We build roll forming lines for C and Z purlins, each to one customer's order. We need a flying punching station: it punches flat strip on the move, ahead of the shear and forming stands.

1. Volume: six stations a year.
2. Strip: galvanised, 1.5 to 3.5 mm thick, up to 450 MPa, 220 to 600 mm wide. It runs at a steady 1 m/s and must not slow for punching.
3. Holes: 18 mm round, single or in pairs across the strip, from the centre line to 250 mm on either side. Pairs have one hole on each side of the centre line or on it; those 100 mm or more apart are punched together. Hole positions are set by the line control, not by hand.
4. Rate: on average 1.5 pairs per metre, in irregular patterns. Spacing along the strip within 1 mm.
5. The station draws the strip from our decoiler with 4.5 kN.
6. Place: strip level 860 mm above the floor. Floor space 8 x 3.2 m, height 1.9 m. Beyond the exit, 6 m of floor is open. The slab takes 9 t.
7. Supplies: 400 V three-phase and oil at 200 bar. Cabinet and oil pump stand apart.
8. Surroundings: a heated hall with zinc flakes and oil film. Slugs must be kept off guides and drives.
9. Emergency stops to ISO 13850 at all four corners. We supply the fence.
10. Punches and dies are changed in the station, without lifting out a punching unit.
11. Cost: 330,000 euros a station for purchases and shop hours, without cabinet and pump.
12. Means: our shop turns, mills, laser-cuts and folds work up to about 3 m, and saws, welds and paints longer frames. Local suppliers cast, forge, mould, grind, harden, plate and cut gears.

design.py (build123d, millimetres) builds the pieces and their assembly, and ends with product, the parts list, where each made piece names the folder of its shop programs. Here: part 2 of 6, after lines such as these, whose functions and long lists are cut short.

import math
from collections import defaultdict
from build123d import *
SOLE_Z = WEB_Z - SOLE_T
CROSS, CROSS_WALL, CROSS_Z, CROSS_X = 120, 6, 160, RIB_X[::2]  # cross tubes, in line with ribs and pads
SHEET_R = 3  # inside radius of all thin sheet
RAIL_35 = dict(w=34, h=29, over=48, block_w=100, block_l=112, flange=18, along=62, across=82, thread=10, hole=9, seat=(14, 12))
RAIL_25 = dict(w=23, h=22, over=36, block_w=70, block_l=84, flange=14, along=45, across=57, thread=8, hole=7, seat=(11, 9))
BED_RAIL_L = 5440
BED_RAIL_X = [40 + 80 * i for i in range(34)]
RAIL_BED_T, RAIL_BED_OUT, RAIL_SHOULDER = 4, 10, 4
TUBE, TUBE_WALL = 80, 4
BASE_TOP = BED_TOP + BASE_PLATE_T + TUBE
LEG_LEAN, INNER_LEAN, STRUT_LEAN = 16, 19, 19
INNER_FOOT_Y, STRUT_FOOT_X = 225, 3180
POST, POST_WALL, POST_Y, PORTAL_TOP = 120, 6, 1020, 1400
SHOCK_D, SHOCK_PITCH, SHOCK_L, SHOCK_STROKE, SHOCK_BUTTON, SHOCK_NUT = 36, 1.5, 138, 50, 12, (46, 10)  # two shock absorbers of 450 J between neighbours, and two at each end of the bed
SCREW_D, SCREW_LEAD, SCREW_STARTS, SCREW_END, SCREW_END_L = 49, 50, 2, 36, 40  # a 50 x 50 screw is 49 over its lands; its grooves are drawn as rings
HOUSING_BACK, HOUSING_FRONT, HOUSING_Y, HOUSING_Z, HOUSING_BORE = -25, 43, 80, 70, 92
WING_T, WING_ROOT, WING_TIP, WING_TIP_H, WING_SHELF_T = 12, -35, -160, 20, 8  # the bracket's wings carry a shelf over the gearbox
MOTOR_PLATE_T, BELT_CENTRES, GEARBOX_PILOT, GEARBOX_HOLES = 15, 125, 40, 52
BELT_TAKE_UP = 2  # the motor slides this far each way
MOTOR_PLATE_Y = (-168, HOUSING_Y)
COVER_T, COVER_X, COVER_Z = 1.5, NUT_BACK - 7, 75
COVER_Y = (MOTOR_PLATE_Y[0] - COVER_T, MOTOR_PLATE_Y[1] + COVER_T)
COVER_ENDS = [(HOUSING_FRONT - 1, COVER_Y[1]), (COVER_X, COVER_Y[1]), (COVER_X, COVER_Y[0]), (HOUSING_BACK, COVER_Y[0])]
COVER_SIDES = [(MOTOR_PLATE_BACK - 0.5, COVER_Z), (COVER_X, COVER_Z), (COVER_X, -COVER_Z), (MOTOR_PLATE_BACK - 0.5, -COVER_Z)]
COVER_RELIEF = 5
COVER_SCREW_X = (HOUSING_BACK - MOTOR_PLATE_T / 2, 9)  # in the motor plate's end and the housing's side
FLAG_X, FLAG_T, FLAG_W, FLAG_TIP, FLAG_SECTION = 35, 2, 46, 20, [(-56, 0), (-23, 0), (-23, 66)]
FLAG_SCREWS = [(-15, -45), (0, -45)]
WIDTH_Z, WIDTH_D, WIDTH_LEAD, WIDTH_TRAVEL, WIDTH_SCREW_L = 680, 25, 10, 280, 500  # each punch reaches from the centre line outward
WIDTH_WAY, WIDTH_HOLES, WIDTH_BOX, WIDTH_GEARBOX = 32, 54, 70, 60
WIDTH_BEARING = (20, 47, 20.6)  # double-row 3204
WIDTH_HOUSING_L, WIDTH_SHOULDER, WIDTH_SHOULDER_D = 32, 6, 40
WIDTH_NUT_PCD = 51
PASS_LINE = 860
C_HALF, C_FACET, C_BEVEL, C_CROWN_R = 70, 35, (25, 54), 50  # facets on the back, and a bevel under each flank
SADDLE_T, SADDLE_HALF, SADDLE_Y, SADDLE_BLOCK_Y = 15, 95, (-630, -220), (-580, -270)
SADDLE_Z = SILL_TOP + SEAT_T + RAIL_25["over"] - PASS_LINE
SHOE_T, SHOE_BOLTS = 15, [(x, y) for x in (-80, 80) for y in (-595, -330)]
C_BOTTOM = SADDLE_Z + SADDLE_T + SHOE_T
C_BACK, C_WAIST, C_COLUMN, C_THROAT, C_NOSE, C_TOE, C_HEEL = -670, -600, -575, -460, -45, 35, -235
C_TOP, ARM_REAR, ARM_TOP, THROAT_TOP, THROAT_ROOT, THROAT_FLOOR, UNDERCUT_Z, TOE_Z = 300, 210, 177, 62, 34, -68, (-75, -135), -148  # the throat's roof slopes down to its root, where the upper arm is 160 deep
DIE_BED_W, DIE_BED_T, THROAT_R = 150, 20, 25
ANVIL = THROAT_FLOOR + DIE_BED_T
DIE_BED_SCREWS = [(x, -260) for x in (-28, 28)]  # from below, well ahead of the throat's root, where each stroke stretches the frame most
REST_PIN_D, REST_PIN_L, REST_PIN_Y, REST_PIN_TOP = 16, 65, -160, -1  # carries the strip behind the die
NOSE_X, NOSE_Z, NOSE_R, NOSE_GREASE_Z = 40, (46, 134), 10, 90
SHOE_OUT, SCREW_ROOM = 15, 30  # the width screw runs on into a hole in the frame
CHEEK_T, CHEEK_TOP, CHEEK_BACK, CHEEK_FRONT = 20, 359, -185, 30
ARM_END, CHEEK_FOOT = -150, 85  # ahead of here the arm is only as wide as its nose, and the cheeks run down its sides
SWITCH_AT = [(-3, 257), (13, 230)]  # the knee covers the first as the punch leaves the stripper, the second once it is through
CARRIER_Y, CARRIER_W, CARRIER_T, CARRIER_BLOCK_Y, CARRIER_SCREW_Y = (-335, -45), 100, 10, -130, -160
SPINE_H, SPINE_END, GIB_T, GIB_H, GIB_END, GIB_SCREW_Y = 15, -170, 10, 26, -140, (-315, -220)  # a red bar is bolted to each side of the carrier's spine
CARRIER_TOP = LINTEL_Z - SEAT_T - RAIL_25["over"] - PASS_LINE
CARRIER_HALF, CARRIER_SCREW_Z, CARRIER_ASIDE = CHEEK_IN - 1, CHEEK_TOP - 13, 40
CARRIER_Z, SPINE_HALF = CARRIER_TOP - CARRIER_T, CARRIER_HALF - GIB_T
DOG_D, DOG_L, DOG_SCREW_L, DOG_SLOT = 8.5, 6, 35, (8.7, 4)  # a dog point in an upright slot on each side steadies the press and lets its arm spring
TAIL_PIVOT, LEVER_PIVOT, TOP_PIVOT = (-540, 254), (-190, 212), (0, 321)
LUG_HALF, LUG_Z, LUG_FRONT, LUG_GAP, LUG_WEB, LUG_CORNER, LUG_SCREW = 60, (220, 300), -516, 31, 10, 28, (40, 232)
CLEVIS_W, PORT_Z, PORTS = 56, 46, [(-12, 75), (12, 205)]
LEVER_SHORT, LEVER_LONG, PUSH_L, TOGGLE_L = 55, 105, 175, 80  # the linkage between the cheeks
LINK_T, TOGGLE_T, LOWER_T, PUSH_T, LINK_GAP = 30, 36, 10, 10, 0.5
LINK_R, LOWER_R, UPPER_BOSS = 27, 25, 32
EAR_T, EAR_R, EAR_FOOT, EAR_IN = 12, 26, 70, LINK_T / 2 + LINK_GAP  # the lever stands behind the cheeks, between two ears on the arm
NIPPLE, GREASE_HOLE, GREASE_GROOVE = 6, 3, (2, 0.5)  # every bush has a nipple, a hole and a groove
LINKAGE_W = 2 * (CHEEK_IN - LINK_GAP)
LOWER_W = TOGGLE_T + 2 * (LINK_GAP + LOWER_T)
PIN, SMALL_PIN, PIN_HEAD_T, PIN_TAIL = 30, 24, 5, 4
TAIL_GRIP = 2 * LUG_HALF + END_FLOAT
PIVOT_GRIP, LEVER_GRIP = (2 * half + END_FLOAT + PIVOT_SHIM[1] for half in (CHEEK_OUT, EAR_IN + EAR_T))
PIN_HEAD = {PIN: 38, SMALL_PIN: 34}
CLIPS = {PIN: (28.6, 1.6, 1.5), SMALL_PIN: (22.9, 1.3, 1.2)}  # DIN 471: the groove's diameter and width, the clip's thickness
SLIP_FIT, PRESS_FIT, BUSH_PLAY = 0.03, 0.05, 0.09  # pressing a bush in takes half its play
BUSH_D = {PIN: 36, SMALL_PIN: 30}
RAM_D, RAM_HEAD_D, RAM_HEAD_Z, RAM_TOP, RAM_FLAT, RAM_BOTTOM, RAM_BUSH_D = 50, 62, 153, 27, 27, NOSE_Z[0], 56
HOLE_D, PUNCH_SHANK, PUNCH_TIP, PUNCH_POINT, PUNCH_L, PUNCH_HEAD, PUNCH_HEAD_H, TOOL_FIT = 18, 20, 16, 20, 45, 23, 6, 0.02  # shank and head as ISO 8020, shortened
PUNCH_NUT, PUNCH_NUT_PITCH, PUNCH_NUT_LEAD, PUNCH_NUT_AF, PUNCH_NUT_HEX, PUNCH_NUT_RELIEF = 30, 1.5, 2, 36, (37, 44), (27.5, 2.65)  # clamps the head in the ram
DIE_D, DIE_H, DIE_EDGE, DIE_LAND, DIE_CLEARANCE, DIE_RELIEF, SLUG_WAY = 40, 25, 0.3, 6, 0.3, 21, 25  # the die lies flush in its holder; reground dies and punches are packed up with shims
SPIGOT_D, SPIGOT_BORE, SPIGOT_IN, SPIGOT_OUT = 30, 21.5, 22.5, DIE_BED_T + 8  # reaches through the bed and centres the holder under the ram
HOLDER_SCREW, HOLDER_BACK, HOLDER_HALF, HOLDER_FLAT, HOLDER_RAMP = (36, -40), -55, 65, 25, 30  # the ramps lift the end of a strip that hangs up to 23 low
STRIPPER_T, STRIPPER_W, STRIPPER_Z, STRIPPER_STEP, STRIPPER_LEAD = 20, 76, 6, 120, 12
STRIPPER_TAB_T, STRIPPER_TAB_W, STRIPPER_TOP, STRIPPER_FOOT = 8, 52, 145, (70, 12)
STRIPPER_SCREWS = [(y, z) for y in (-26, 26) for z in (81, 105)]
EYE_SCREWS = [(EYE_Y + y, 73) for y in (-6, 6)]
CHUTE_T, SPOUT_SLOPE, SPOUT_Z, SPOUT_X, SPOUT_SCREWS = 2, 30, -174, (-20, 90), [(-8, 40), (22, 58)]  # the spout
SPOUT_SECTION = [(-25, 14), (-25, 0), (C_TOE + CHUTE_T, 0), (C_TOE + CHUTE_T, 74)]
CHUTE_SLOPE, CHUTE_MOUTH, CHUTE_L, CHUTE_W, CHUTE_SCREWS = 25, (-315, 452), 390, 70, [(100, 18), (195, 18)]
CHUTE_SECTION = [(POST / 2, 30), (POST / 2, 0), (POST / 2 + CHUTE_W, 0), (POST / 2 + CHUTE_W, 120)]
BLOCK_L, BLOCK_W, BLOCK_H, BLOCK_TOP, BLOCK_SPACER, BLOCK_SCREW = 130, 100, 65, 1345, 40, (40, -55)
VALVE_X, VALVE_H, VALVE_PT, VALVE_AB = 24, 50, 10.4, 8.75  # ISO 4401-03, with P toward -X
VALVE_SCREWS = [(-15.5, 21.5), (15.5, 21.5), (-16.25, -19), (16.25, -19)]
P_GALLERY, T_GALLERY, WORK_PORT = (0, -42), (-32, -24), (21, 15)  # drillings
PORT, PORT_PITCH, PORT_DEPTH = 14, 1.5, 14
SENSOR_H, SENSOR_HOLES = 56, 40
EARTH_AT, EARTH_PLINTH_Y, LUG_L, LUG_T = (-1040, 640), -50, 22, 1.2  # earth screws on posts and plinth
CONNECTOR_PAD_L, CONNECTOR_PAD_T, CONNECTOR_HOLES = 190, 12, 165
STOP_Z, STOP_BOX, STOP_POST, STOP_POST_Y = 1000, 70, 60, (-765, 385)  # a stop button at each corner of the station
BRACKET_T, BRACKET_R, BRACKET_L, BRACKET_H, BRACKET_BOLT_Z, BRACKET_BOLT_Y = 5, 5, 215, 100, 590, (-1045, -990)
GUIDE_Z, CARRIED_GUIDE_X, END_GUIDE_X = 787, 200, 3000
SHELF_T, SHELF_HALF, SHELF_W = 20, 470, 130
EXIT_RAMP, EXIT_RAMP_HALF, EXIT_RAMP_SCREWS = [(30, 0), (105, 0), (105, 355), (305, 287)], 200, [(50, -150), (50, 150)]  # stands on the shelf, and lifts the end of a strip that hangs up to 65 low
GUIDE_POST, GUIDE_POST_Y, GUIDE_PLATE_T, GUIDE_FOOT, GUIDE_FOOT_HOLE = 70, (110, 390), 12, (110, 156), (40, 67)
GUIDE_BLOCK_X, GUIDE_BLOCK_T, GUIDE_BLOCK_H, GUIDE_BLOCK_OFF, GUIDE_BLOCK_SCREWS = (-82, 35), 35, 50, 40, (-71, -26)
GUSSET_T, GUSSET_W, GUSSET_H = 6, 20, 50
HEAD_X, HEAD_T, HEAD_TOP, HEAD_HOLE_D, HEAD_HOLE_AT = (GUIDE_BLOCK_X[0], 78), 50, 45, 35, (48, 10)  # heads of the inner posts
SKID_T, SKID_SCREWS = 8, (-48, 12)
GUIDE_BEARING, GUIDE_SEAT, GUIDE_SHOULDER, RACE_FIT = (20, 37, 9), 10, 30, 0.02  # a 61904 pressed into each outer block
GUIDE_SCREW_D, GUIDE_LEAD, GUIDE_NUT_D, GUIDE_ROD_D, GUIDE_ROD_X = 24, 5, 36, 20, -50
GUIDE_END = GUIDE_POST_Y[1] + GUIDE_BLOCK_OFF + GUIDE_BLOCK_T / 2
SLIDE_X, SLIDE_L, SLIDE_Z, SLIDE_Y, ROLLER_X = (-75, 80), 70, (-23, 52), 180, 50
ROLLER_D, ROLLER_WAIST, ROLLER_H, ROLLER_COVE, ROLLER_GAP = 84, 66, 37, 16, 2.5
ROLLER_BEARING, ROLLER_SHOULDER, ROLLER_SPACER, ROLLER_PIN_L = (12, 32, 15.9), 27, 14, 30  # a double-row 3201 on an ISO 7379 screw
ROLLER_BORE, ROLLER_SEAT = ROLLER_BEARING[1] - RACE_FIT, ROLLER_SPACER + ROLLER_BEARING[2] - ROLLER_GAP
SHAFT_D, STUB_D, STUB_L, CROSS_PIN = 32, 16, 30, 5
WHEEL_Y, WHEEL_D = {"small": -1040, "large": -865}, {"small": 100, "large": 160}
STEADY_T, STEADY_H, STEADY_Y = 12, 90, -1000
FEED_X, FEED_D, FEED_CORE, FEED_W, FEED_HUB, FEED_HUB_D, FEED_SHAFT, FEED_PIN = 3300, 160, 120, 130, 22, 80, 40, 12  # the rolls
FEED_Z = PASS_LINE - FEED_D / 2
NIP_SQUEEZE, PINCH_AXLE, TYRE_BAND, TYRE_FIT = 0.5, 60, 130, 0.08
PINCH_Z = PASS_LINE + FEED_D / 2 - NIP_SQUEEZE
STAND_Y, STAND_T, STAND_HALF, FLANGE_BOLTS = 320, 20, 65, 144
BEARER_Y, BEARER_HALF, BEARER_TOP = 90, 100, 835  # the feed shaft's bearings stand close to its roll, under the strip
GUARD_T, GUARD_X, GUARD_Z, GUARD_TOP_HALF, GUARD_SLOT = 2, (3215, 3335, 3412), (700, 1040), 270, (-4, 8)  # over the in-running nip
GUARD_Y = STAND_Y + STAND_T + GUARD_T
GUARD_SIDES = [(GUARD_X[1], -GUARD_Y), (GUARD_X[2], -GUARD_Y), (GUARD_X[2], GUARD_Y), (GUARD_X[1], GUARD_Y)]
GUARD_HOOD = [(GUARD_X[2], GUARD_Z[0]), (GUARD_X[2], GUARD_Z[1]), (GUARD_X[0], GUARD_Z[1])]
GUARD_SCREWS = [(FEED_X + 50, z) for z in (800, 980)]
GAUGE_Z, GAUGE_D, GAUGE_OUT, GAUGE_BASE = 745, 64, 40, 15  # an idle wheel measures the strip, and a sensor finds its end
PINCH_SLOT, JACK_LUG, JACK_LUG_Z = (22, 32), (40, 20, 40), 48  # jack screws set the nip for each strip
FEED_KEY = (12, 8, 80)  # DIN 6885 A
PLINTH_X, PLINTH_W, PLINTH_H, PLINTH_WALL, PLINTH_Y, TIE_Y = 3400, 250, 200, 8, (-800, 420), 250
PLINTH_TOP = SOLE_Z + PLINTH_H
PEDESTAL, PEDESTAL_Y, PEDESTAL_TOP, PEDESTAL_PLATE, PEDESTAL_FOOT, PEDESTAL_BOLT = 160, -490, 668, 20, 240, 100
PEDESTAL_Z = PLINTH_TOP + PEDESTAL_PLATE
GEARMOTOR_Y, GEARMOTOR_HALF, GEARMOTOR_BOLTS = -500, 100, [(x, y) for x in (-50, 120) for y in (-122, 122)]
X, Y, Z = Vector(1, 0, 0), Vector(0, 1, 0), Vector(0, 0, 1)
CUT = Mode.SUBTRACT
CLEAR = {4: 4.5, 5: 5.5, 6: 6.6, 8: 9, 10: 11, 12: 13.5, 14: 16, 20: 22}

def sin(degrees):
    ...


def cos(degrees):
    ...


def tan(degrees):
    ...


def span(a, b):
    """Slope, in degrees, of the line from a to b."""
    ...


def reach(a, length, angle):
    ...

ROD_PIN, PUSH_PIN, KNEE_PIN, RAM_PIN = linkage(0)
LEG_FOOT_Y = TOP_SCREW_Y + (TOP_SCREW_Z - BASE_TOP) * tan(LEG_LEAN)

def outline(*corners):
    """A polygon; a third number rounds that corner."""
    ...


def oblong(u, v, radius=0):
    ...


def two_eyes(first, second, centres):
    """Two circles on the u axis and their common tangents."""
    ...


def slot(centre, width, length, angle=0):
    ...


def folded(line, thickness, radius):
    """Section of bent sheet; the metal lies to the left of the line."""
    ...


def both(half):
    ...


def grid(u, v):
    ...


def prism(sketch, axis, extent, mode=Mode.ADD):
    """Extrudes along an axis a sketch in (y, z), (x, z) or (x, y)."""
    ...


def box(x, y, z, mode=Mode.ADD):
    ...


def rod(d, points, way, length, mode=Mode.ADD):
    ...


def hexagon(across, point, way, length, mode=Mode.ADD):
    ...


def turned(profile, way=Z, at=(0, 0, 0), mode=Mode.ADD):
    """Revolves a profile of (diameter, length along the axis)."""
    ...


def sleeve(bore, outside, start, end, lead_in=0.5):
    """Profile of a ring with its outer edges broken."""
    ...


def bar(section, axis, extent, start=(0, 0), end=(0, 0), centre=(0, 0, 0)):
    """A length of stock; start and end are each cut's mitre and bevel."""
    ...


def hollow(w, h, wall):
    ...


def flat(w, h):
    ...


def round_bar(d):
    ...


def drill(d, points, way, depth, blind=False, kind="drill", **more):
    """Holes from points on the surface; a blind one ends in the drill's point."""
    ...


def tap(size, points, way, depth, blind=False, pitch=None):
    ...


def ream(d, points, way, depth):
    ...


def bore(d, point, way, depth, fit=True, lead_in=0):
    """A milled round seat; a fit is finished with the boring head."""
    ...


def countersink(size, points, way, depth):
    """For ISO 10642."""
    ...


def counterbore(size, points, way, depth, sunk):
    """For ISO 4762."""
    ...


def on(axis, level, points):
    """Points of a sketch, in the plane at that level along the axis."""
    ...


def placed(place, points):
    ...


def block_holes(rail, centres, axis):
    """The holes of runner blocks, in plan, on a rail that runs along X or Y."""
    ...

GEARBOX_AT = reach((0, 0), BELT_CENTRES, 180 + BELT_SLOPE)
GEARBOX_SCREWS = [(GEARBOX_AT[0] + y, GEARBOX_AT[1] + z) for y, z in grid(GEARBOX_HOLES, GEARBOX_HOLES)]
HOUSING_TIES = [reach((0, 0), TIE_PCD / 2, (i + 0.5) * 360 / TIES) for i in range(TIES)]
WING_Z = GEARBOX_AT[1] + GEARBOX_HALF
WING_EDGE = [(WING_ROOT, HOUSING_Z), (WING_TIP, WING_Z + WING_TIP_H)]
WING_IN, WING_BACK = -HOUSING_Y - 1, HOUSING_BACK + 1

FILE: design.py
def make_bracket_gusset():
    foot, (root, tip) = WING_Z + WING_SHELF_T, WING_EDGE
    with BuildPart() as gusset:
        prism(outline((WING_TIP, foot), (WING_IN, foot), (WING_IN, tip[1] + (WING_IN - WING_TIP) * tan(span(tip, root))), tip), "X", both(WING_T / 2))
    return gusset.part


def make_motor_plate():
    """Holds the nut's bearings in, and carries motor and belt cover; it is turned over for the other hand."""
    back, front = both(MOTOR_PLATE_T / 2)
    with BuildPart() as plate:
        prism(oblong(MOTOR_PLATE_Y, both(COVER_Z), 2), "X", (back, front))
        drill(HOUSING_BORE, [(back, 0, 0)], X, MOTOR_PLATE_T)
        drill(GEARBOX_PILOT + 2 * BELT_TAKE_UP + 1, [(back, *GEARBOX_AT)], X, MOTOR_PLATE_T)
        for centre in GEARBOX_SCREWS:
            prism(slot(centre, CLEAR[6], CLEAR[6] + 2 * BELT_TAKE_UP), "X", (back, front), CUT)
        tap(6, on("X", back, HOUSING_TIES), X, MOTOR_PLATE_T)
        tap(6, [(0, MOTOR_PLATE_Y[0], 0)], Y, 12, blind=True)
    return plate.part


def make_belt_cover():
    """Its ends are widened beyond the bends to shut the corners; the long one lies along the housing."""
    with BuildPart() as cover:
        prism(folded(COVER_ENDS, COVER_T, SHEET_R), "Z", both(COVER_Z - COVER_RELIEF))
        prism(folded(COVER_SIDES, COVER_T, SHEET_R), "Y", (COVER_Y[0] + COVER_RELIEF, COVER_Y[1] - COVER_RELIEF))
        root = COVER_X + COVER_RELIEF + 2
        for (tip, y), x, side in zip((COVER_ENDS[-1], COVER_ENDS[0]), COVER_SCREW_X, (-1, 1)):
            box((root, tip), (y, y - side * COVER_T), both(COVER_Z))
            box((root, COVER_SIDES[0][0]), (MOTOR_PLATE_Y[0] + 0.5, MOTOR_PLATE_Y[1] - 0.5), (side * COVER_Z, side * (COVER_Z - COVER_T)))
            drill(CLEAR[6], [(x, y, 0)], Y * -side, COVER_T)
        drill(SCREW_D + 7, [(COVER_X, 0, 0)], X, COVER_T)
    return cover.part


FLAG_SHOULDER = 12


def make_flag():
    top = FLAG_SECTION[-1][1]
    with BuildPart() as flag:
        prism(folded(FLAG_SECTION, FLAG_T, SHEET_R), "X", both(FLAG_W / 2))
        prism(outline((-FLAG_W / 2, 0), (FLAG_W / 2, 0), (FLAG_W / 2, top), (FLAG_W / 2 - FLAG_TIP - 8, top), (-FLAG_W / 2, FLAG_SHOULDER)), "Y", both(HOUSING_Y), Mode.INTERSECT)
        drill(CLEAR[5], on("Z", FLAG_T, FLAG_SCREWS), -Z, FLAG_T)
    return flag.part


def make_width_housing():
    with BuildPart() as housing:
        box(both(WIDTH_BOX / 2), (-WIDTH_HOUSING_L, 0), both(WIDTH_BOX / 2))
        bore(WIDTH_SHOULDER_D, (0, -WIDTH_HOUSING_L, 0), Y, WIDTH_HOUSING_L, fit=False)
        bore(WIDTH_BEARING[1], (0, -WIDTH_HOUSING_L, 0), Y, WIDTH_HOUSING_L - WIDTH_SHOULDER, lead_in=1)
        drill(CLEAR[6], on("Y", -WIDTH_HOUSING_L, grid(WIDTH_HOLES, WIDTH_HOLES)), Y, WIDTH_HOUSING_L)
    return housing.part


# ================================================================ Press
SADDLE_HOLES = block_holes(RAIL_25, [(0, y) for y in SADDLE_BLOCK_Y], "Y")
CARRIER_HOLES = block_holes(RAIL_25, [(0, CARRIER_BLOCK_Y)], "Y")
WIDTH_NUT_HOLES = [reach((0, WIDTH_Z - PASS_LINE), WIDTH_NUT_PCD / 2, 45 + 90 * i) for i in range(4)]


def c_outline():
    """The C of the press frame, in (y, z)."""
    low, high = NOSE_Z
    return outline((C_BACK, UNDERCUT_Z[0]), (C_WAIST, UNDERCUT_Z[1], 10), (C_WAIST, C_BOTTOM), (C_HEEL, C_BOTTOM), (-120, TOE_Z, 20), (C_TOE, TOE_Z), (C_TOE, THROAT_FLOOR),
                   (C_THROAT, THROAT_FLOOR, THROAT_R), (C_THROAT, THROAT_ROOT, THROAT_R), (-C_TOE, THROAT_TOP, NOSE_R), (-C_TOE, low), (C_TOE, low), (C_TOE, high), (C_NOSE, high, NOSE_R),
                   (C_NOSE, ARM_TOP), (C_HEEL, ARM_TOP, 100), (C_COLUMN, ARM_REAR, 10), (C_COLUMN, C_TOP), (C_BACK, C_TOP, C_CROWN_R))


def cut_facets():
    """The facets of the back and the bevels under the flanks, which stay as cast."""
    def corner(a, b):
        way = span(a, b)
        a, b = reach(a, -20, way), reach(b, 20, way)
        return outline(a, b, (a[0], b[1]))

    for side in (1, -1):
        prism(corner((side * C_HALF, C_BACK + C_FACET), (side * (C_HALF - C_FACET), C_BACK)), "Z", (C_BOTTOM, C_TOP + 10), CUT)
        prism(corner((side * C_HALF, C_BOTTOM + C_BEVEL[1]), (side * (C_HALF - C_BEVEL[0]), C_BOTTOM)), "Y", (C_BACK, C_TOE), CUT)


HOLDER_SCREWS = [(x, HOLDER_SCREW[1]) for x in both(HOLDER_SCREW[0])]
SPOUT_PLACE = Pos(0, 0, SPOUT_Z) * Rot(0, SPOUT_SLOPE, 0)
GIB_SCREWS = [(y, CARRIER_Z - SPINE_H / 2) for y in GIB_SCREW_Y]


def make_c_frame():
    """A steel casting. The ram's bore and the slug way, which centres the die holder, lie on one axis in one piece."""
    low, high = NOSE_Z
    with BuildPart() as frame:
        prism(c_outline(), "X", both(C_HALF))
        cut_facets()
        for side in (1, -1):
            box((side * NOSE_X, side * C_HALF), (ARM_END, C_TOE), (0, ARM_TOP), CUT)
            tap(6, on("X", side * NOSE_X, STRIPPER_SCREWS), X * -side, 13, blind=True)
            tap(4, on("X", side * NOSE_X, EYE_SCREWS), X * -side, 9, blind=True)
        bore(RAM_BUSH_D, (0, 0, high), -Z, high - low)
        ream(SLUG_WAY, [(0, 0, THROAT_FLOOR)], -Z, THROAT_FLOOR - TOE_Z)
        drill(CLEAR[10], on("Z", TOE_Z, HOLDER_SCREWS), Z, THROAT_FLOOR - TOE_Z)
        drill(CLEAR[12], on("Z", C_BOTTOM, DIE_BED_SCREWS), Z, THROAT_FLOOR - C_BOTTOM)
        tap(NIPPLE, [(0, C_TOE, NOSE_GREASE_Z)], -Y, C_TOE - RAM_BUSH_D / 2 + 1)
        tap(6, placed(SPOUT_PLACE, on("Y", C_TOE, SPOUT_SCREWS)), -Y, 12, blind=True)
        tap(10, [(x, C_COLUMN, LUG_SCREW[1]) for x in both(LUG_SCREW[0])], -Y, 24, blind=True)
        drill(SCREW_ROOM, [(0, C_WAIST, WIDTH_Z - PASS_LINE)], Y, WIDTH_TRAVEL + 15, blind=True)
        tap(6, on("Y", C_WAIST, WIDTH_NUT_HOLES), Y, 12, blind=True)
    return frame.part


def make_shoe():
    with BuildPart() as shoe:
        prism(oblong(both(SADDLE_HALF), (C_WAIST - SHOE_OUT, C_HEEL + 12), 10), "Z", (C_BOTTOM - SHOE_T, C_BOTTOM))
        drill(CLEAR[10], on("Z", C_BOTTOM, SHOE_BOLTS), -Z, SHOE_T)
        drill(22, on("Z", C_BOTTOM, DIE_BED_SCREWS), -Z, SHOE_T)
    return shoe.part


def cheek(switches):
    with BuildPart() as plate:
        prism(outline((ARM_END, CHEEK_FOOT), (C_NOSE, CHEEK_FOOT), (C_NOSE, STRIPPER_TOP + 12, 10), (CHEEK_FRONT - 10, ARM_TOP, 10), (CHEEK_FRONT, 225, 100),
                      (CHEEK_FRONT, CHEEK_TOP, 4), (CHEEK_BACK, CHEEK_TOP, 4), (ARM_END, 265, 150)), "X", (0, CHEEK_T))
        ream(PIN, on("X", 0, [TOP_PIVOT]), X, CHEEK_T)
        tap(12, [(0, CARRIER_SCREW_Y, CARRIER_SCREW_Z)], X, CHEEK_T)
        if switches:
            tap(12, on("X", 0, switches), X, CHEEK_T, pitch=1)
    return plate.part


def make_cheek():
    return cheek(())


def make_switch_cheek():
    return cheek(SWITCH_AT)


def make_lever_ear():
    y, z = LEVER_PIVOT
    with BuildPart() as ear:
        prism(outline((y - EAR_FOOT / 2, ARM_TOP), (y + EAR_FOOT / 2, ARM_TOP), (y + EAR_R - 4, z + EAR_R, EAR_R), (y - EAR_R + 4, z + EAR_R, EAR_R)), "X", both(EAR_T / 2))
        ream(PIN, [(EAR_T / 2, y, z)], -X, EAR_T)
    return ear.part


def make_saddle():
    with BuildPart() as saddle:
        prism(oblong(both(SADDLE_HALF), SADDLE_Y, 10), "Z", (SADDLE_Z, SADDLE_Z + SADDLE_T))
        countersink(8, on("Z", SADDLE_Z + SADDLE_T, SADDLE_HOLES), -Z, SADDLE_T)
        tap(10, on("Z", SADDLE_Z + SADDLE_T, SHOE_BOLTS), -Z, SADDLE_T)
    return saddle.part


def make_top_carrier():
    """Hangs on the upper runner block."""
    with BuildPart() as carrier:
        box(both(CARRIER_W / 2), CARRIER_Y, (CARRIER_Z, CARRIER_TOP))
        box(both(SPINE_HALF), (CARRIER_Y[0], SPINE_END), (CARRIER_Z - SPINE_H, CARRIER_Z))
        countersink(8, on("Z", CARRIER_Z, CARRIER_HOLES), Z, CARRIER_T)
        for side in (1, -1):
            tap(6, on("X", side * SPINE_HALF, GIB_SCREWS), X * -side, 12, blind=True)
    return carrier.part


def carrier_bar(hand):
    """Reaches between the cheeks and steadies them; they slide up and down beside it."""
    (width, depth), heights = DOG_SLOT, (CARRIER_Z - GIB_H, CARRIER_Z)
    with BuildPart() as gib:
        prism(oblong((CARRIER_Y[0], GIB_END), heights, 2), "X", sorted((hand * SPINE_HALF, hand * CARRIER_HALF)))
        box((hand * (CARRIER_HALF - depth), hand * CARRIER_HALF), [CARRIER_SCREW_Y + y for y in both(width / 2)], heights, CUT)
        drill(CLEAR[6], on("X", hand * CARRIER_HALF, GIB_SCREWS), X * -hand, GIB_T)
    return gib.part


def make_right_carrier_bar():
    return carrier_bar(1)


def make_left_carrier_bar():
    return carrier_bar(-1)


def make_cylinder_lug():
    low, high = LUG_Z
    with BuildPart() as lug:
        prism(outline((C_COLUMN, low), (LUG_FRONT, low), (LUG_FRONT, high - LUG_CORNER), (LUG_FRONT - LUG_CORNER, high), (C_COLUMN, high)), "X", both(LUG_HALF))
        box(both(LUG_GAP / 2), (C_COLUMN + LUG_WEB, LUG_FRONT), LUG_Z, CUT)
        ream(SMALL_PIN, on("X", LUG_HALF, [TAIL_PIVOT]), -X, 2 * LUG_HALF)
        drill(CLEAR[10], [(x, LUG_FRONT, LUG_SCREW[1]) for x in both(LUG_SCREW[0])], -Y, LUG_FRONT - C_COLUMN)
    return lug.part


# Bushed eyes: how far along the link, the pin, the way that the nipple points, and the bush
LEVER_EYES = ((0, PIN, Z, "Lever bush"), (LEVER_SHORT, PIN, -Z, "Middle bush"), (LEVER_LONG, SMALL_PIN, -Z, "Rod bush"))  # the middle nipple is in the edge that the stroke compresses
UPPER_EYES = ((0, PIN, Z, "Long bush"), (TOGGLE_L, PIN, Z, "Short bush"))
PUSH_EYES = ((PUSH_L, PIN, Y, "Narrow bush"),)


def nipple_hole(eye):
    y, pin, way, _ = eye
    tap(NIPPLE, [Y * y + way * LINK_R], -way, LINK_R - BUSH_D[pin] / 2 + 1)


def bushed_eye(eye, width):
    bore(BUSH_D[eye[1]], (width / 2, eye[0], 0), -X, width, lead_in=0.5)
    nipple_hole(eye)


def make_lever():
    with BuildPart() as lever:
        prism(two_eyes(LINK_R, LINK_R, LEVER_LONG), "X", both(LINK_T / 2))
        for eye in LEVER_EYES:
            bushed_eye(eye, LINK_T)
    return lever.part


def make_upper_link():
    with BuildPart() as link:
        prism(two_eyes(LINK_R, LINK_R, TOGGLE_L), "X", both(LINKAGE_W / 2))
        for side in (1, -1):
            box((side * TOGGLE_T / 2, side * LINKAGE_W / 2), (UPPER_BOSS, TOGGLE_L + LINK_R), both(LINK_R), CUT)
        for eye, width in zip(UPPER_EYES, (LINKAGE_W, TOGGLE_T)):
            bushed_eye(eye, width)
    return link.part


def make_lower_link():
    with BuildPart() as link:
        prism(two_eyes(LINK_R, LOWER_R, TOGGLE_L), "X", both(LOWER_T / 2))
        ream(PIN, [(LOWER_T / 2, y, 0) for y in (0, TOGGLE_L)], -X, LOWER_T)
    return link.part


def make_push_link():
    with BuildPart() as link:
        prism(two_eyes(LINK_R, LINK_R, PUSH_L), "X", both(PUSH_T / 2))
        for y, d in ((0, PIN), (PUSH_L, BUSH_D[PIN])):
            ream(d, [(PUSH_T / 2, y, 0)], -X, PUSH_T)
        nipple_hole(*PUSH_EYES)
    return link.part


def of_profile(profile):
    with BuildPart() as piece:
        turned(profile)
    return piece.part


def headed_pin(size, grip):
    """From under the head, at 0, to the circlip's groove beyond the grip."""
    d, head, (clip, groove, _) = size - SLIP_FIT, PIN_HEAD[size], CLIPS[size]
    end = grip + groove + PIN_TAIL
    return of_profile([(0, -PIN_HEAD_T), (head - 2, -PIN_HEAD_T), (head, 1 - PIN_HEAD_T), (head, 0), (d, 0), (d, grip), (clip, grip),
                       (clip, grip + groove), (d, grip + groove), (d, end - 1), (d - 2, end), (0, end)])


def make_pivot_pin():
    return headed_pin(PIN, PIVOT_GRIP)


def make_lever_pin():
    return headed_pin(PIN, LEVER_GRIP)


def make_tail_pin():
    return headed_pin(SMALL_PIN, TAIL_GRIP)


def make_clevis_pin():
    return headed_pin(SMALL_PIN, CLEVIS_W)


def make_link_pin():
    return of_profile(sleeve(0, PIN + PRESS_FIT, *both(LINKAGE_W / 2), 1))


def make_ram_pin():
    return of_profile(sleeve(0, PIN + PRESS_FIT, *both(LOWER_W / 2), 1))


# The pin's size, what it is over that, and the bush's length. The short and narrow ones bear 85 MPa at 89 kN and are of hardened steel; the bronze ones bear under 50.
BUSHES = {"long": (PIN, -SLIP_FIT, LINKAGE_W), "middle": (PIN, PRESS_FIT, LOWER_W), "short": (PIN, PRESS_FIT, TOGGLE_T), "narrow": (PIN, PRESS_FIT, PUSH_T),
          "lever": (PIN, -SLIP_FIT, LINK_T), "rod": (SMALL_PIN, -SLIP_FIT, LINK_T)}


def grease_groove(hole, along):
    width, depth = GREASE_GROOVE
    rod(hole + 2 * depth, [(0, 0, along - width / 2)], Z, width, CUT)


def bush(kind):
    pin, over, length = BUSHES[kind]
    d, hole = BUSH_D[pin] + PRESS_FIT, pin + over + BUSH_PLAY
    with BuildPart() as piece:
        turned(sleeve(hole, d, *both(length / 2)))
        grease_groove(hole, 0)
        drill(GREASE_HOLE, [(d / 2, 0, 0)], -X, (d - pin) / 2 + 1)
    return piece.part


def make_long_bush():
    return bush("long")


def make_middle_bush():
    return bush("middle")


def make_short_bush():
    return bush("short")


def make_narrow_bush():
    return bush("narrow")


def make_lever_bush():
    return bush("lever")


def make_rod_bush():
    return bush("rod")


def make_ram_bush():
    with BuildPart() as piece:
        turned(sleeve(RAM_D, RAM_BUSH_D + PRESS_FIT, *NOSE_Z))
        grease_groove(RAM_D, NOSE_GREASE_Z)
        drill(GREASE_HOLE, [(0, (RAM_BUSH_D + PRESS_FIT) / 2, NOSE_GREASE_Z)], -Y, 5)
    return piece.part


RAM_END = round(RAM_PIN[1]) + RAM_TOP
PUNCH_TOP = PUNCH_TIP + PUNCH_L  # with its nut undone the punch drops clear of the ram and comes out sideways over the die
PUNCH_SEAT = PUNCH_TOP - PUNCH_HEAD_H
RAM_THREAD, RAM_SOCKET = PUNCH_SEAT + 0.5, PUNCH_SEAT + 3  # where the thread ends, and the hole under it
RAM_CORE = PUNCH_NUT - PUNCH_NUT_PITCH
RAM_PROFILE = [(0, PUNCH_TOP), (PUNCH_HEAD, PUNCH_TOP), (PUNCH_HEAD, RAM_SOCKET), (RAM_CORE, RAM_SOCKET), (RAM_CORE, RAM_THREAD), (PUNCH_NUT, RAM_THREAD),
               *sleeve(PUNCH_NUT, RAM_D - BUSH_PLAY, RAM_BOTTOM, RAM_END, 1)[:3], (RAM_D - BUSH_PLAY, RAM_HEAD_Z), *sleeve(0, RAM_HEAD_D, RAM_HEAD_Z + 5, RAM_END, 1)[2:]]


def make_ram():
    with BuildPart() as ram:
        turned(RAM_PROFILE)
        for side in (1, -1):
            box((side * TOGGLE_T / 2, side * RAM_D), both(RAM_D), (RAM_END - RAM_TOP - RAM_FLAT, RAM_END), CUT)
        bore(BUSH_D[PIN], (TOGGLE_T / 2, *RAM_PIN), -X, TOGGLE_T)
        tap(NIPPLE, [(0, RAM_HEAD_D / 2, RAM_PIN[1])], -Y, (RAM_HEAD_D - BUSH_D[PIN]) / 2 + 1)
    return ram.part


def make_punch_nut():
    (low, high), (neck, neck_l) = PUNCH_NUT_HEX, PUNCH_NUT_RELIEF
    with BuildPart() as nut:
        hexagon(PUNCH_NUT_AF, (0, 0, low), Z, high - low)
        turned([(0, high), (neck, high), (neck, high + neck_l), (PUNCH_NUT, high + neck_l), (PUNCH_NUT, PUNCH_SEAT - PUNCH_NUT_LEAD), (PUNCH_NUT - 2 * PUNCH_NUT_LEAD, PUNCH_SEAT), (0, PUNCH_SEAT)])
        rod(PUNCH_SHANK + 0.1, [(0, 0, low)], Z, PUNCH_SEAT - low, CUT)
    return nut.part


PUNCH_PROFILE = [(0, PUNCH_TIP), (HOLE_D, PUNCH_TIP), (HOLE_D, PUNCH_TIP + PUNCH_POINT), (PUNCH_SHANK, PUNCH_TIP + PUNCH_POINT + 4), (PUNCH_SHANK, PUNCH_SEAT),
                 (PUNCH_HEAD - TOOL_FIT, PUNCH_SEAT), (PUNCH_HEAD - TOOL_FIT, PUNCH_TOP - 0.5), (PUNCH_HEAD - TOOL_FIT - 1, PUNCH_TOP), (0, PUNCH_TOP)]
DIE_BORE = HOLE_D + 2 * DIE_CLEARANCE
DIE_PROFILE = [(DIE_RELIEF, -DIE_H), *sleeve(0, DIE_D - TOOL_FIT, -DIE_H, 0, 1)[1:3], *sleeve(0, DIE_D - TOOL_FIT, -DIE_H, 0, DIE_EDGE)[3:-1], (DIE_BORE, 0), (DIE_BORE, -DIE_LAND), (DIE_RELIEF, -DIE_LAND - 2)]
DIE_SCREW_Z = -14
SPIGOT_PROFILE = [*sleeve(SPIGOT_BORE, SLUG_WAY - TOOL_FIT, ANVIL - SPIGOT_OUT, ANVIL)[:3], (SLUG_WAY - TOOL_FIT, ANVIL), (SPIGOT_D + PRESS_FIT, ANVIL),
                  *sleeve(SPIGOT_BORE, SPIGOT_D + PRESS_FIT, ANVIL, ANVIL + SPIGOT_IN)[3:]]


def make_punch():
    return of_profile(PUNCH_PROFILE)


def make_die():
    return of_profile(DIE_PROFILE)


def make_die_spigot():
    return of_profile(SPIGOT_PROFILE)

def make_die_bed():
    with BuildPart() as bed:
        bar(flat(DIE_BED_T, DIE_BED_W), "Y", (C_THROAT + THROAT_R, C_TOE), centre=(0, 0, ANVIL - DIE_BED_T / 2))
        ream(SLUG_WAY, [(0, 0, ANVIL)], -Z, DIE_BED_T)
        ream(REST_PIN_D - TOOL_FIT, [(0, REST_PIN_Y, ANVIL)], -Z, DIE_BED_T)
        drill(CLEAR[10], on("Z", ANVIL, HOLDER_SCREWS), -Z, DIE_BED_T)
        tap(12, on("Z", ANVIL, DIE_BED_SCREWS), -Z, DIE_BED_T)
    return bed.part


RAMP_FOOT = (HOLDER_FLAT - HOLDER_HALF) * tan(HOLDER_RAMP)


def make_die_holder():
    half = [(HOLDER_HALF, ANVIL), (HOLDER_HALF, RAMP_FOOT), (HOLDER_FLAT, 0)]
    with BuildPart() as holder:
        prism(outline(*half, *[(-x, z) for x, z in half[::-1]]), "Y", (HOLDER_BACK, C_TOE))
        bore(DIE_D, (0, 0, 0), -Z, DIE_H, lead_in=DIE_EDGE)
        bore(SPIGOT_D, (0, 0, 0), -Z, -ANVIL)
        tap(10, on("Z", ANVIL, HOLDER_SCREWS), Z, 24, blind=True)
        tap(8, [(0, C_TOE, DIE_SCREW_Z)], -Y, C_TOE - DIE_D / 2 + 1)
    return holder.part


STRIPPER_FACE, STRIPPER_SUNK = NOSE_X + STRIPPER_T, 6


def make_stripper_plate():
    """Stepped at the top, with a lead-in for the strip below."""
    half = [(STRIPPER_W / 2, STRIPPER_Z), (STRIPPER_W / 2, STRIPPER_STEP), (STRIPPER_TAB_W / 2, STRIPPER_STEP), (STRIPPER_TAB_W / 2, STRIPPER_TOP, 3)]
    with BuildPart() as plate:
        prism(outline(*half, *[(-y, *rest) for y, *rest in half[::-1]]), "X", (NOSE_X, STRIPPER_FACE))
        box((NOSE_X + STRIPPER_TAB_T, STRIPPER_FACE), both(STRIPPER_W / 2), (STRIPPER_STEP, STRIPPER_TOP), CUT)
        chamfer(plate.edges().filter_by(Axis.Y).group_by(Axis.Z)[0].sort_by(Axis.X)[-1], STRIPPER_LEAD)
        counterbore(6, on("X", STRIPPER_FACE, STRIPPER_SCREWS), -X, STRIPPER_T, STRIPPER_SUNK)
    return plate.part


def make_stripper_foot():
    width, thickness = STRIPPER_FOOT
    with BuildPart() as foot:
        prism(oblong(both(NOSE_X), both(width / 2)), "Z", (STRIPPER_Z, STRIPPER_Z + thickness))
        drill(HOLE_D + 1, [(0, 0, STRIPPER_Z)], Z, thickness)
    return foot.part


def make_slug_spout():
    """X runs down its slope; its tall wall is screwed to the frame's toe."""
    (top, mouth), low, high = SPOUT_X, SPOUT_SECTION[0][1], SPOUT_SECTION[-1][1]
    peak = SPOUT_SCREWS[1][0] + 5
    with BuildPart() as spout:
        prism(folded(SPOUT_SECTION, CHUTE_T, SHEET_R), "X", SPOUT_X)
        prism(outline((top, 0), (mouth, 0), (mouth, low), (peak, high, 5), (top, high - (peak - top) * tan(SPOUT_SLOPE), 5)), "Y", both(POST), Mode.INTERSECT)
        drill(CLEAR[6], on("Y", C_TOE, SPOUT_SCREWS), Y, CHUTE_T)
    return spout.part


def make_slug_chute():
    """Y runs up its slope; its tall wall catches the slugs, and has holes for the key."""
    (wall, high), lip, shoulder = CHUTE_SECTION[-1], 14, 75
    with BuildPart() as chute:
        prism(folded(CHUTE_SECTION, CHUTE_T, SHEET_R), "Y", (0, CHUTE_L))
        prism(outline((0, 0), (CHUTE_L, 0), (CHUTE_L, shoulder, 8), (CHUTE_L - (high - shoulder) / tan(CHUTE_SLOPE), high), ((high - lip) * tan(CHUTE_SLOPE), high, 8), (0, lip)),
              "X", (0, wall), Mode.INTERSECT)
        drill(CLEAR[6], on("X", POST / 2, CHUTE_SCREWS), X, CHUTE_T)
        drill(12, on("X", wall, CHUTE_SCREWS), -X, CHUTE_T)
    return chute.part


# ================================================================ Valve block (origin in the middle of the valves' face)
WORK_PORTS = grid(2 * WORK_PORT[0], 2 * WORK_PORT[1])


def make_valve_block():
    with BuildPart() as block:
        box(both(BLOCK_L / 2), both(BLOCK_W / 2), (-BLOCK_H, 0))
        for side in (1, -1):
            middle, tank = side * VALVE_X, side * (VALVE_X + VALVE_PT)
            tap(5, [(middle + side * x, side * y, 0) for x, y in VALVE_SCREWS], -Z, 12, blind=True)
            drill(6.5, [(side * (VALVE_X - VALVE_PT), 0, 0)], -Z, -P_GALLERY[1], blind=True)  # P
            drill(6.5, [(tank, 0, 0), *[(middle, y, 0) for y in both(VALVE_AB)]], -Z, -T_GALLERY[1], blind=True)  # T, A and B
            drill(6.5, [(tank, -BLOCK_W / 2, T_GALLERY[1])], Y, BLOCK_W / 2, blind=True)
            tap(10, [(tank, -BLOCK_W / 2, T_GALLERY[1])], Y, 10, blind=True, pitch=1)
            tap(PORT, on("X", side * BLOCK_L / 2, [P_GALLERY, T_GALLERY]), X * -side, PORT_DEPTH, blind=True, pitch=PORT_PITCH)
        drill(8, on("X", BLOCK_L / 2, [P_GALLERY, T_GALLERY]), -X, BLOCK_L)
        drill(11, on("Z", -BLOCK_H, WORK_PORTS), Z, BLOCK_H - 18, blind=True)
        tap(PORT, on("Z", -BLOCK_H, WORK_PORTS), Z, PORT_DEPTH, blind=True, pitch=PORT_PITCH)
        drill(CLEAR[8], [(x, -BLOCK_W / 2, BLOCK_SCREW[1]) for x in both(BLOCK_SCREW[0])], Y, BLOCK_W)
    return block.part


# ================================================================ Strip guides
GUIDE_FOOT_SCREWS = [(s * GUIDE_FOOT_HOLE[0], -s * GUIDE_FOOT_HOLE[1]) for s in (1, -1)]
GUIDE_POST_Z = (BASE_TOP + SHELF_T + GUIDE_PLATE_T, GUIDE_Z - GUIDE_BLOCK_H / 2 - GUIDE_PLATE_T)


def shelf(posts, arms):
    edge, root = SHELF_W / 2, POST / 2 - CARRIED_GUIDE_X
    back = [(x, s * y) for s in (1, -1) for x, y in [(-edge, 400), (root, 400), (root, 325), (-edge, 325)][::s]] if arms else []
    with BuildPart() as plate:
        prism(outline((-edge, -SHELF_HALF, 10), (edge, -SHELF_HALF, 10), (edge, SHELF_HALF, 10), (-edge, SHELF_HALF, 10), *back), "Z", (0, SHELF_T))
        tap(8, [(x, s * post + y, SHELF_T) for post in posts for s in (1, -1) for x, y in GUIDE_FOOT_SCREWS], -Z, SHELF_T)
        if not arms:
            tap(8, on("Z", SHELF_T, EXIT_RAMP_SCREWS), -Z, SHELF_T)
    return plate.part


def make_carried_shelf():
    return shelf(GUIDE_POST_Y, True)


def make_end_shelf():
    return shelf(GUIDE_POST_Y[1:], False)


def make_exit_ramp():
    """Lifts a sagging strip to the rollers of the exit guide."""
    with BuildPart() as ramp:
        prism(folded(EXIT_RAMP, BRACKET_T, BRACKET_R), "Y", both(EXIT_RAMP_HALF))
        drill(CLEAR[8], on("Z", BRACKET_T, EXIT_RAMP_SCREWS), -Z, BRACKET_T)
    return ramp.part


def make_guide_foot():
    with BuildPart() as foot:
        prism(oblong(both(GUIDE_FOOT[0] / 2), both(GUIDE_FOOT[1] / 2), 8), "Z", (0, GUIDE_PLATE_T))
        drill(CLEAR[8], on("Z", GUIDE_PLATE_T, GUIDE_FOOT_SCREWS), -Z, GUIDE_PLATE_T)
        drill(15, [(0, 0, GUIDE_PLATE_T)], -Z, GUIDE_PLATE_T)  # vent
    return foot.part


def make_guide_post():
    with BuildPart() as post:
        bar(hollow(GUIDE_POST, GUIDE_POST, 5), "Z", GUIDE_POST_Z)
    return post.part


def make_guide_cap():
    with BuildPart() as cap:
        prism(oblong((GUIDE_BLOCK_X[0] - 5, 48), (-48, GUIDE_BLOCK_OFF + GUIDE_BLOCK_T / 2), 8), "Z", both(GUIDE_PLATE_T / 2))
        tap(8, [(x, GUIDE_BLOCK_OFF, GUIDE_PLATE_T / 2) for x in GUIDE_BLOCK_SCREWS], -Z, GUIDE_PLATE_T)
    return cap.part


def make_guide_gusset():
    """From the corner between post and cap."""
    with BuildPart() as gusset:
        prism(outline((0, 0), (0, -GUSSET_H), (4, -GUSSET_H), (GUSSET_W, -4), (GUSSET_W, 0)), "Y", both(GUSSET_T / 2))
    return gusset.part


def make_guide_block():
    """Its bearing lies toward +Y; it is turned over for the far side."""
    top, face = GUIDE_BLOCK_H / 2, GUIDE_BLOCK_T / 2
    with BuildPart() as block:
        box(GUIDE_BLOCK_X, both(face), both(top))
        drill(GUIDE_SHOULDER, [(0, face, 0)], -Y, GUIDE_BLOCK_T)
        bore(GUIDE_BEARING[1] - RACE_FIT, (0, face, 0), -Y, GUIDE_SEAT, lead_in=0.5)
        ream(GUIDE_ROD_D, [(GUIDE_ROD_X, face, 0)], -Y, GUIDE_BLOCK_T)
        drill(CLEAR[8], [(x, 0, top) for x in GUIDE_BLOCK_SCREWS], -Z, GUIDE_BLOCK_H)
        for side in (1, -1):
            tap(8, [(GUIDE_ROD_X, 0, side * top)], Z * -side, top - GUIDE_ROD_D / 2 + 1)
        tap(8, [(GUIDE_BLOCK_X[1], 0, 0)], -X, GUIDE_BLOCK_X[1] - GUIDE_SHOULDER / 2 + 1)
    return block.part


def make_guide_head():
    """Steadies the rod; the screw passes clear through it."""
    face, foot = HEAD_T / 2, -GUIDE_BLOCK_H / 2
    with BuildPart() as head:
        box(HEAD_X, both(face), (foot, HEAD_TOP))
        drill(GUIDE_SCREW_D + 1, [(0, face, 0)], -Y, HEAD_T)
        ream(GUIDE_ROD_D, [(GUIDE_ROD_X, face, 0)], -Y, HEAD_T)
        drill(HEAD_HOLE_D, on("Y", face, [HEAD_HOLE_AT]), -Y, HEAD_T)
        counterbore(8, [(x, 0, HEAD_TOP) for x in GUIDE_BLOCK_SCREWS], -Z, HEAD_TOP - foot, HEAD_TOP + foot)
        tap(6, [(x, 0, HEAD_TOP) for x in SKID_SCREWS], -Z, 14, blind=True)
    return head.part


def make_skid_plate():
    with BuildPart() as plate:
        prism(oblong(HEAD_X, both(HEAD_T / 2), 3), "Z", (HEAD_TOP, HEAD_TOP + SKID_T))
        countersink(6, [(x, 0, HEAD_TOP + SKID_T) for x in SKID_SCREWS], -Z, SKID_T)
    return plate.part


def make_guide_slide():
    with BuildPart() as slide:
        box(SLIDE_X, both(SLIDE_L / 2), SLIDE_Z)
        bore(GUIDE_NUT_D, (0, SLIDE_L / 2, 0), -Y, SLIDE_L, lead_in=0.5)
        ream(GUIDE_ROD_D + 0.03, [(GUIDE_ROD_X, SLIDE_L / 2, 0)], -Y, SLIDE_L)
        tap(10, [(ROLLER_X, 0, SLIDE_Z[1])], -Z, 19, blind=True)
        tap(10, [(0, 0, SLIDE_Z[1])], -Z, SLIDE_Z[1] - GUIDE_NUT_D / 2 + 1)
    return slide.part


def make_guide_roller():
    with BuildPart() as roller:
        turned([(ROLLER_BORE + 1, 0), *sleeve(ROLLER_SHOULDER, ROLLER_D, 0, ROLLER_H, 1)[1:], (ROLLER_SHOULDER, ROLLER_SEAT), (ROLLER_BORE, ROLLER_SEAT), (ROLLER_BORE, 0.5)])
        with Locations((0, 0, ROLLER_H / 2)):
            Torus(ROLLER_WAIST / 2 + ROLLER_COVE, ROLLER_COVE, mode=CUT)
    return roller.part


def wheel_shaft(wheel):
    ends = (WHEEL_Y[wheel], -GUIDE_END - 0.2)
    with BuildPart() as shaft:
        bar(round_bar(SHAFT_D), "Y", ends)
        for y, way in zip(ends, (Y, -Y)):
            drill(STUB_D, [(0, y, 0)], way, STUB_L + 2, blind=True)
            ream(CROSS_PIN, [(0, y + way.Y * STUB_L / 2, SHAFT_D / 2)], -Z, SHAFT_D)
    return shaft.part


def make_long_wheel_shaft():
    return wheel_shaft("small")


def make_short_wheel_shaft():
    return wheel_shaft("large")


def make_post_steady():
    with BuildPart() as plate:
        prism(outline((POST / 2 - CARRIED_GUIDE_X, -STEADY_H / 2), (40, -STEADY_H / 2, 12), (40, STEADY_H / 2, 12), (POST / 2 - CARRIED_GUIDE_X, STEADY_H / 2)), "Y", both(STEADY_T / 2))
        drill(SHAFT_D + 0.3, [(0, -STEADY_T / 2, 0)], Y, STEADY_T)
    return plate.part


STRUT_STEADY_Y = (GUIDE_Z - BASE_TOP) * tan(LEG_LEAN) - LEG_FOOT_Y


def make_strut_steady():
    def strut_face(z):
        along = (GUIDE_Z - BASE_TOP) / cos(LEG_LEAN) + z * cos(LEG_LEAN) + STEADY_T / 2 * sin(LEG_LEAN)
        return STRUT_FOOT_X - END_GUIDE_X - TUBE / 2 / cos(STRUT_LEAN) - along * tan(STRUT_LEAN), z

    with BuildPart() as plate:
        prism(outline((-45, -STEADY_H / 2, 12), strut_face(-STEADY_H / 2), strut_face(STEADY_H / 2), (-45, STEADY_H / 2, 12)), "Y", both(STEADY_T / 2))
        drill(SHAFT_D + 0.3, [(0, -STEADY_T / 2, 0)], Y, STEADY_T)
    return plate.part


# ================================================================ Feed stand
PEDESTAL_BOLTS = grid(2 * PEDESTAL_BOLT, 2 * PEDESTAL_BOLT)


def make_plinth():
    with BuildPart() as plinth:
        bar(hollow(PLINTH_H, PLINTH_W, PLINTH_WALL), "Y", PLINTH_Y)
        tap(6, [(PLINTH_W / 2, EARTH_PLINTH_Y, 0)], -X, PLINTH_WALL)
    return plinth.part


def make_pedestal_seat():
    with BuildPart() as seat:
        prism(oblong(both(PEDESTAL_FOOT / 2), both(PEDESTAL_FOOT / 2), 10), "Z", (0, PEDESTAL_PLATE))
        tap(12, on("Z", PEDESTAL_PLATE, PEDESTAL_BOLTS), -Z, PEDESTAL_PLATE)
    return seat.part


def make_tie_tube():
    with BuildPart() as tube:
        bar(hollow(CROSS, CROSS - 40, CROSS_WALL), "X", (CROSS_X[2] + CROSS / 2, PLINTH_X - PLINTH_W / 2))
        drill(6, [(PLINTH_X - PLINTH_W, 0, 20 - CROSS / 2)], Z, CROSS_WALL)  # vent
    return tube.part


def make_stand_plate():
    with BuildPart() as plate:
        prism(outline((PLINTH_X - 100, PLINTH_TOP), (PLINTH_X + 100, PLINTH_TOP), (FEED_X + STAND_HALF, FEED_Z, 100), (FEED_X + STAND_HALF, PASS_LINE + 155, 30),
                      (FEED_X - STAND_HALF, PASS_LINE + 155, 30), (FEED_X - STAND_HALF, 600, 100)), "Y", (0, STAND_T))
        drill(FEED_SHAFT + 6, [(FEED_X, 0, FEED_Z)], Y, STAND_T)
        prism(slot((FEED_X, PINCH_Z), *PINCH_SLOT, 90), "Y", (0, STAND_T), CUT)
        tap(6, on("Y", 0, GUARD_SCREWS), Y, STAND_T)
    return plate.part


def make_bearing_plate():
    back, front = (FEED_X + x for x in both(BEARER_HALF))
    with BuildPart() as plate:
        prism(outline((PLINTH_X - 100, PLINTH_TOP), (PLINTH_X + 100, PLINTH_TOP), (front, GUARD_Z[0], 100), (front, BEARER_TOP, 25), (back, BEARER_TOP, 25),
                      (back, GUARD_Z[0] - 10, 30), (PLINTH_X - 100, 500, 100)), "Y", both(STAND_T / 2))
        drill(FEED_SHAFT + 6, [(FEED_X, -STAND_T / 2, FEED_Z)], Y, STAND_T)
        tap(14, [(FEED_X + x, -STAND_T / 2, FEED_Z) for x in both(FLANGE_BOLTS / 2)], Y, STAND_T)
        tap(5, [(back, 0, GAUGE_Z + z) for z in both(SENSOR_HOLES / 2)], X, 12, blind=True)
    return plate.part


def make_nip_guard():
    """The strip passes through a slot that is too narrow for a hand."""
    with BuildPart() as guard:
        prism(folded(GUARD_SIDES, GUARD_T, SHEET_R), "Z", (GUARD_Z[0], GUARD_Z[1] - 8))
        prism(folded(GUARD_HOOD, GUARD_T, SHEET_R), "Y", both(GUARD_TOP_HALF))
        prism(oblong(both(STAND_Y), [PASS_LINE + z for z in GUARD_SLOT], 3), "X", (GUARD_X[2] - GUARD_T, GUARD_X[2]), CUT)
        for side in (1, -1):
            drill(CLEAR[6], on("Y", side * GUARD_Y, GUARD_SCREWS), Y * -side, GUARD_T)
    return guard.part


def make_stop_post():
    with BuildPart() as post:
        bar(hollow(STOP_POST, STOP_POST, TUBE_WALL), "Z", (SOLE_Z + 20, STOP_Z + CONNECTOR_PAD_L / 2 + 10))
    return post.part


def make_jack_lug():
    width, thickness, length = JACK_LUG
    with BuildPart() as lug:
        bar(flat(thickness, width), "Y", both(length / 2))
        tap(12, [(0, 0, thickness / 2)], -Z, thickness)
    return lug.part


def make_pedestal_foot():
    with BuildPart() as foot:
        prism(oblong(both(PEDESTAL_FOOT / 2), both(PEDESTAL_FOOT / 2), 10), "Z", (0, PEDESTAL_PLATE))
        drill(CLEAR[12], on("Z", PEDESTAL_PLATE, PEDESTAL_BOLTS), -Z, PEDESTAL_PLATE)
        drill(25, [(0, 0, PEDESTAL_PLATE)], -Z, PEDESTAL_PLATE)  # vent
    return foot.part


def make_pedestal():
    with BuildPart() as tube:
        bar(hollow(PEDESTAL, PEDESTAL, PLINTH_WALL), "Z", (PEDESTAL_Z + PEDESTAL_PLATE, PEDESTAL_TOP - PEDESTAL_PLATE))
    return tube.part


def make_pedestal_top():
    with BuildPart() as plate:
        prism(oblong((-70, 195), both(142), 10), "Z", (-PEDESTAL_PLATE, 0))
        tap(12, on("Z", 0, GEARMOTOR_BOLTS), -Z, PEDESTAL_PLATE)
    return plate.part


FEED_PIN_Y = (FEED_W + FEED_HUB) / 2
FEED_ROLL_PROFILE = [*sleeve(FEED_SHAFT, FEED_CORE + TYRE_FIT, *both(FEED_W / 2), 2)[:-1], (FEED_HUB_D, FEED_W / 2), (FEED_HUB_D, FEED_W / 2 + FEED_HUB), (FEED_SHAFT, FEED_W / 2 + FEED_HUB)]


def make_feed_roll():
    with BuildPart() as roll:
        turned(FEED_ROLL_PROFILE)
        ream(FEED_PIN, [(FEED_HUB_D / 2, 0, FEED_PIN_Y)], -X, FEED_HUB_D)
    return roll.part


FEED_KEY_SEAT = FEED_SHAFT / 2 - 5


def make_feed_shaft():
    with BuildPart() as shaft:
        bar(round_bar(FEED_SHAFT), "Y", (GEARMOTOR_Y - GEARMOTOR_HALF, BEARER_Y + STAND_T + 55))
        ream(FEED_PIN, [(FEED_SHAFT / 2, FEED_PIN_Y, 0)], -X, FEED_SHAFT)
        with BuildSketch(Plane.XY.offset(FEED_KEY_SEAT)):
            with Locations((0, GEARMOTOR_Y)):
                SlotOverall(FEED_KEY[2], FEED_KEY[0], rotation=90)
        extrude(amount=FEED_KEY[1], mode=CUT)
    return shaft.part


def make_pinch_axle():
    with BuildPart() as axle:
        bar(round_bar(PINCH_AXLE), "Y", both(STAND_Y))
        for side in (1, -1):
            tap(20, [(0, side * STAND_Y, 0)], Y * -side, 30, blind=True)
    return axle.part


# ================================================================ Bought parts, to their catalogue sizes
HEADS = {4: (7, 3), 5: (8.5, 4), 6: (10, 5), 8: (13, 6), 10: (16, 8), 12: (18, 10)}  # ISO 4762: head and key
SPANNERS = {8: (13, 5.3), 12: (18, 7.5), 14: (21, 8.8), 20: (30, 12.5)}  # ISO 4017: across flats and height


def cap_screw(d, length):
    head, key = HEADS[d]
    with BuildPart() as screw:
        rod(head, [(0, 0, 0)], Z, d)
        rod(d, [(0, 0, 0)], -Z, length)
        hexagon(key, (0, 0, d), -Z, 0.55 * d, CUT)
    return screw.part


def sunk_screw(d, length):
    with BuildPart() as screw:
        turned([(0, 0), (2.24 * d, 0), (d, -0.62 * d), (d, -length), (0, -length)])
        hexagon(0.625 * d, (0, 0, 0), -Z, 0.4 * d, CUT)
    return screw.part


def button_screw(d, length):
    with BuildPart() as screw:
        turned([(0, 0.55 * d), (d, 0.55 * d), (1.75 * d, 0.15 * d), (1.75 * d, 0), (d, 0), (d, -length), (0, -length)])
        hexagon(4, (0, 0, 0.55 * d), -Z, 0.35 * d, CUT)
    return screw.part


def bolt(d, length):
    with BuildPart() as screw:
        hexagon(SPANNERS[d][0], (0, 0, 0), Z, SPANNERS[d][1])
        rod(d, [(0, 0, 0)], -Z, length)
    return screw.part


def set_screw(d, length):
    with BuildPart() as screw:
        turned(sleeve(0, d, -length, 0, 0.6))
        hexagon(d / 2, (0, 0, 0), -Z, d / 2, CUT)
    return screw.part


def make_dog_screw():
    """Its tip is at the origin."""
    with BuildPart() as screw:
        turned([(0, 0), (DOG_D, 0), (DOG_D, DOG_L), *sleeve(0, 12, DOG_L, DOG_SCREW_L, 0.8)[1:]])
        hexagon(6, (0, 0, DOG_SCREW_L), -Z, 6, CUT)
    return screw.part


def make_grease_nipple():
    with BuildPart() as nipple:
        rod(NIPPLE, [(0, 0, 0)], -Z, 5)
        hexagon(7, (0, 0, 0), Z, 3)
    return nipple.part


def ring(bore_d, outside, start, end, way=Z):
    with BuildPart() as piece:
        turned([(bore_d, start), (outside, start), (outside, end), (bore_d, end)], way)
    return piece.part


def plain_rod(d, extent, way):
    with BuildPart() as piece:
        rod(d, [way * extent[0]], way, extent[1] - extent[0])
    return piece.part


def circlip(size):
    d, _, thickness = CLIPS[size]
    with BuildPart() as clip:
        turned([(d, 0), (d + 7, 0), (d + 7, thickness), (d, thickness)])
        box((0, d), both(2), (0, thickness), CUT)
    return clip.part


def make_shock_absorber():
    """From the front of its body, with the rod out; it is drawn as one piece"""
    tip = SHOCK_STROKE + SHOCK_BUTTON
    with BuildPart() as shock:
        turned([*sleeve(0, SHOCK_D, -SHOCK_L, 0, 1)[:-1], (10, 0), (10, SHOCK_STROKE), (28, SHOCK_STROKE), (28, tip, 2), (0, tip)])
    return shock.part


def make_rail_bed():
    half, top = RAIL_35["w"] / 2, RAIL_BED_T + RAIL_SHOULDER
    edge = half + RAIL_BED_OUT
    with BuildPart() as seat:
        prism(outline((-edge, 0), (edge, 0), (edge, top), (half, top), (half, RAIL_BED_T), (-edge, RAIL_BED_T)), "X", both(BED_RAIL_L / 2))
        rod(CLEAR[8], [(s * x, 0, 0) for x in BED_RAIL_X for s in (1, -1)], Z, RAIL_BED_T, CUT)
    return seat.part
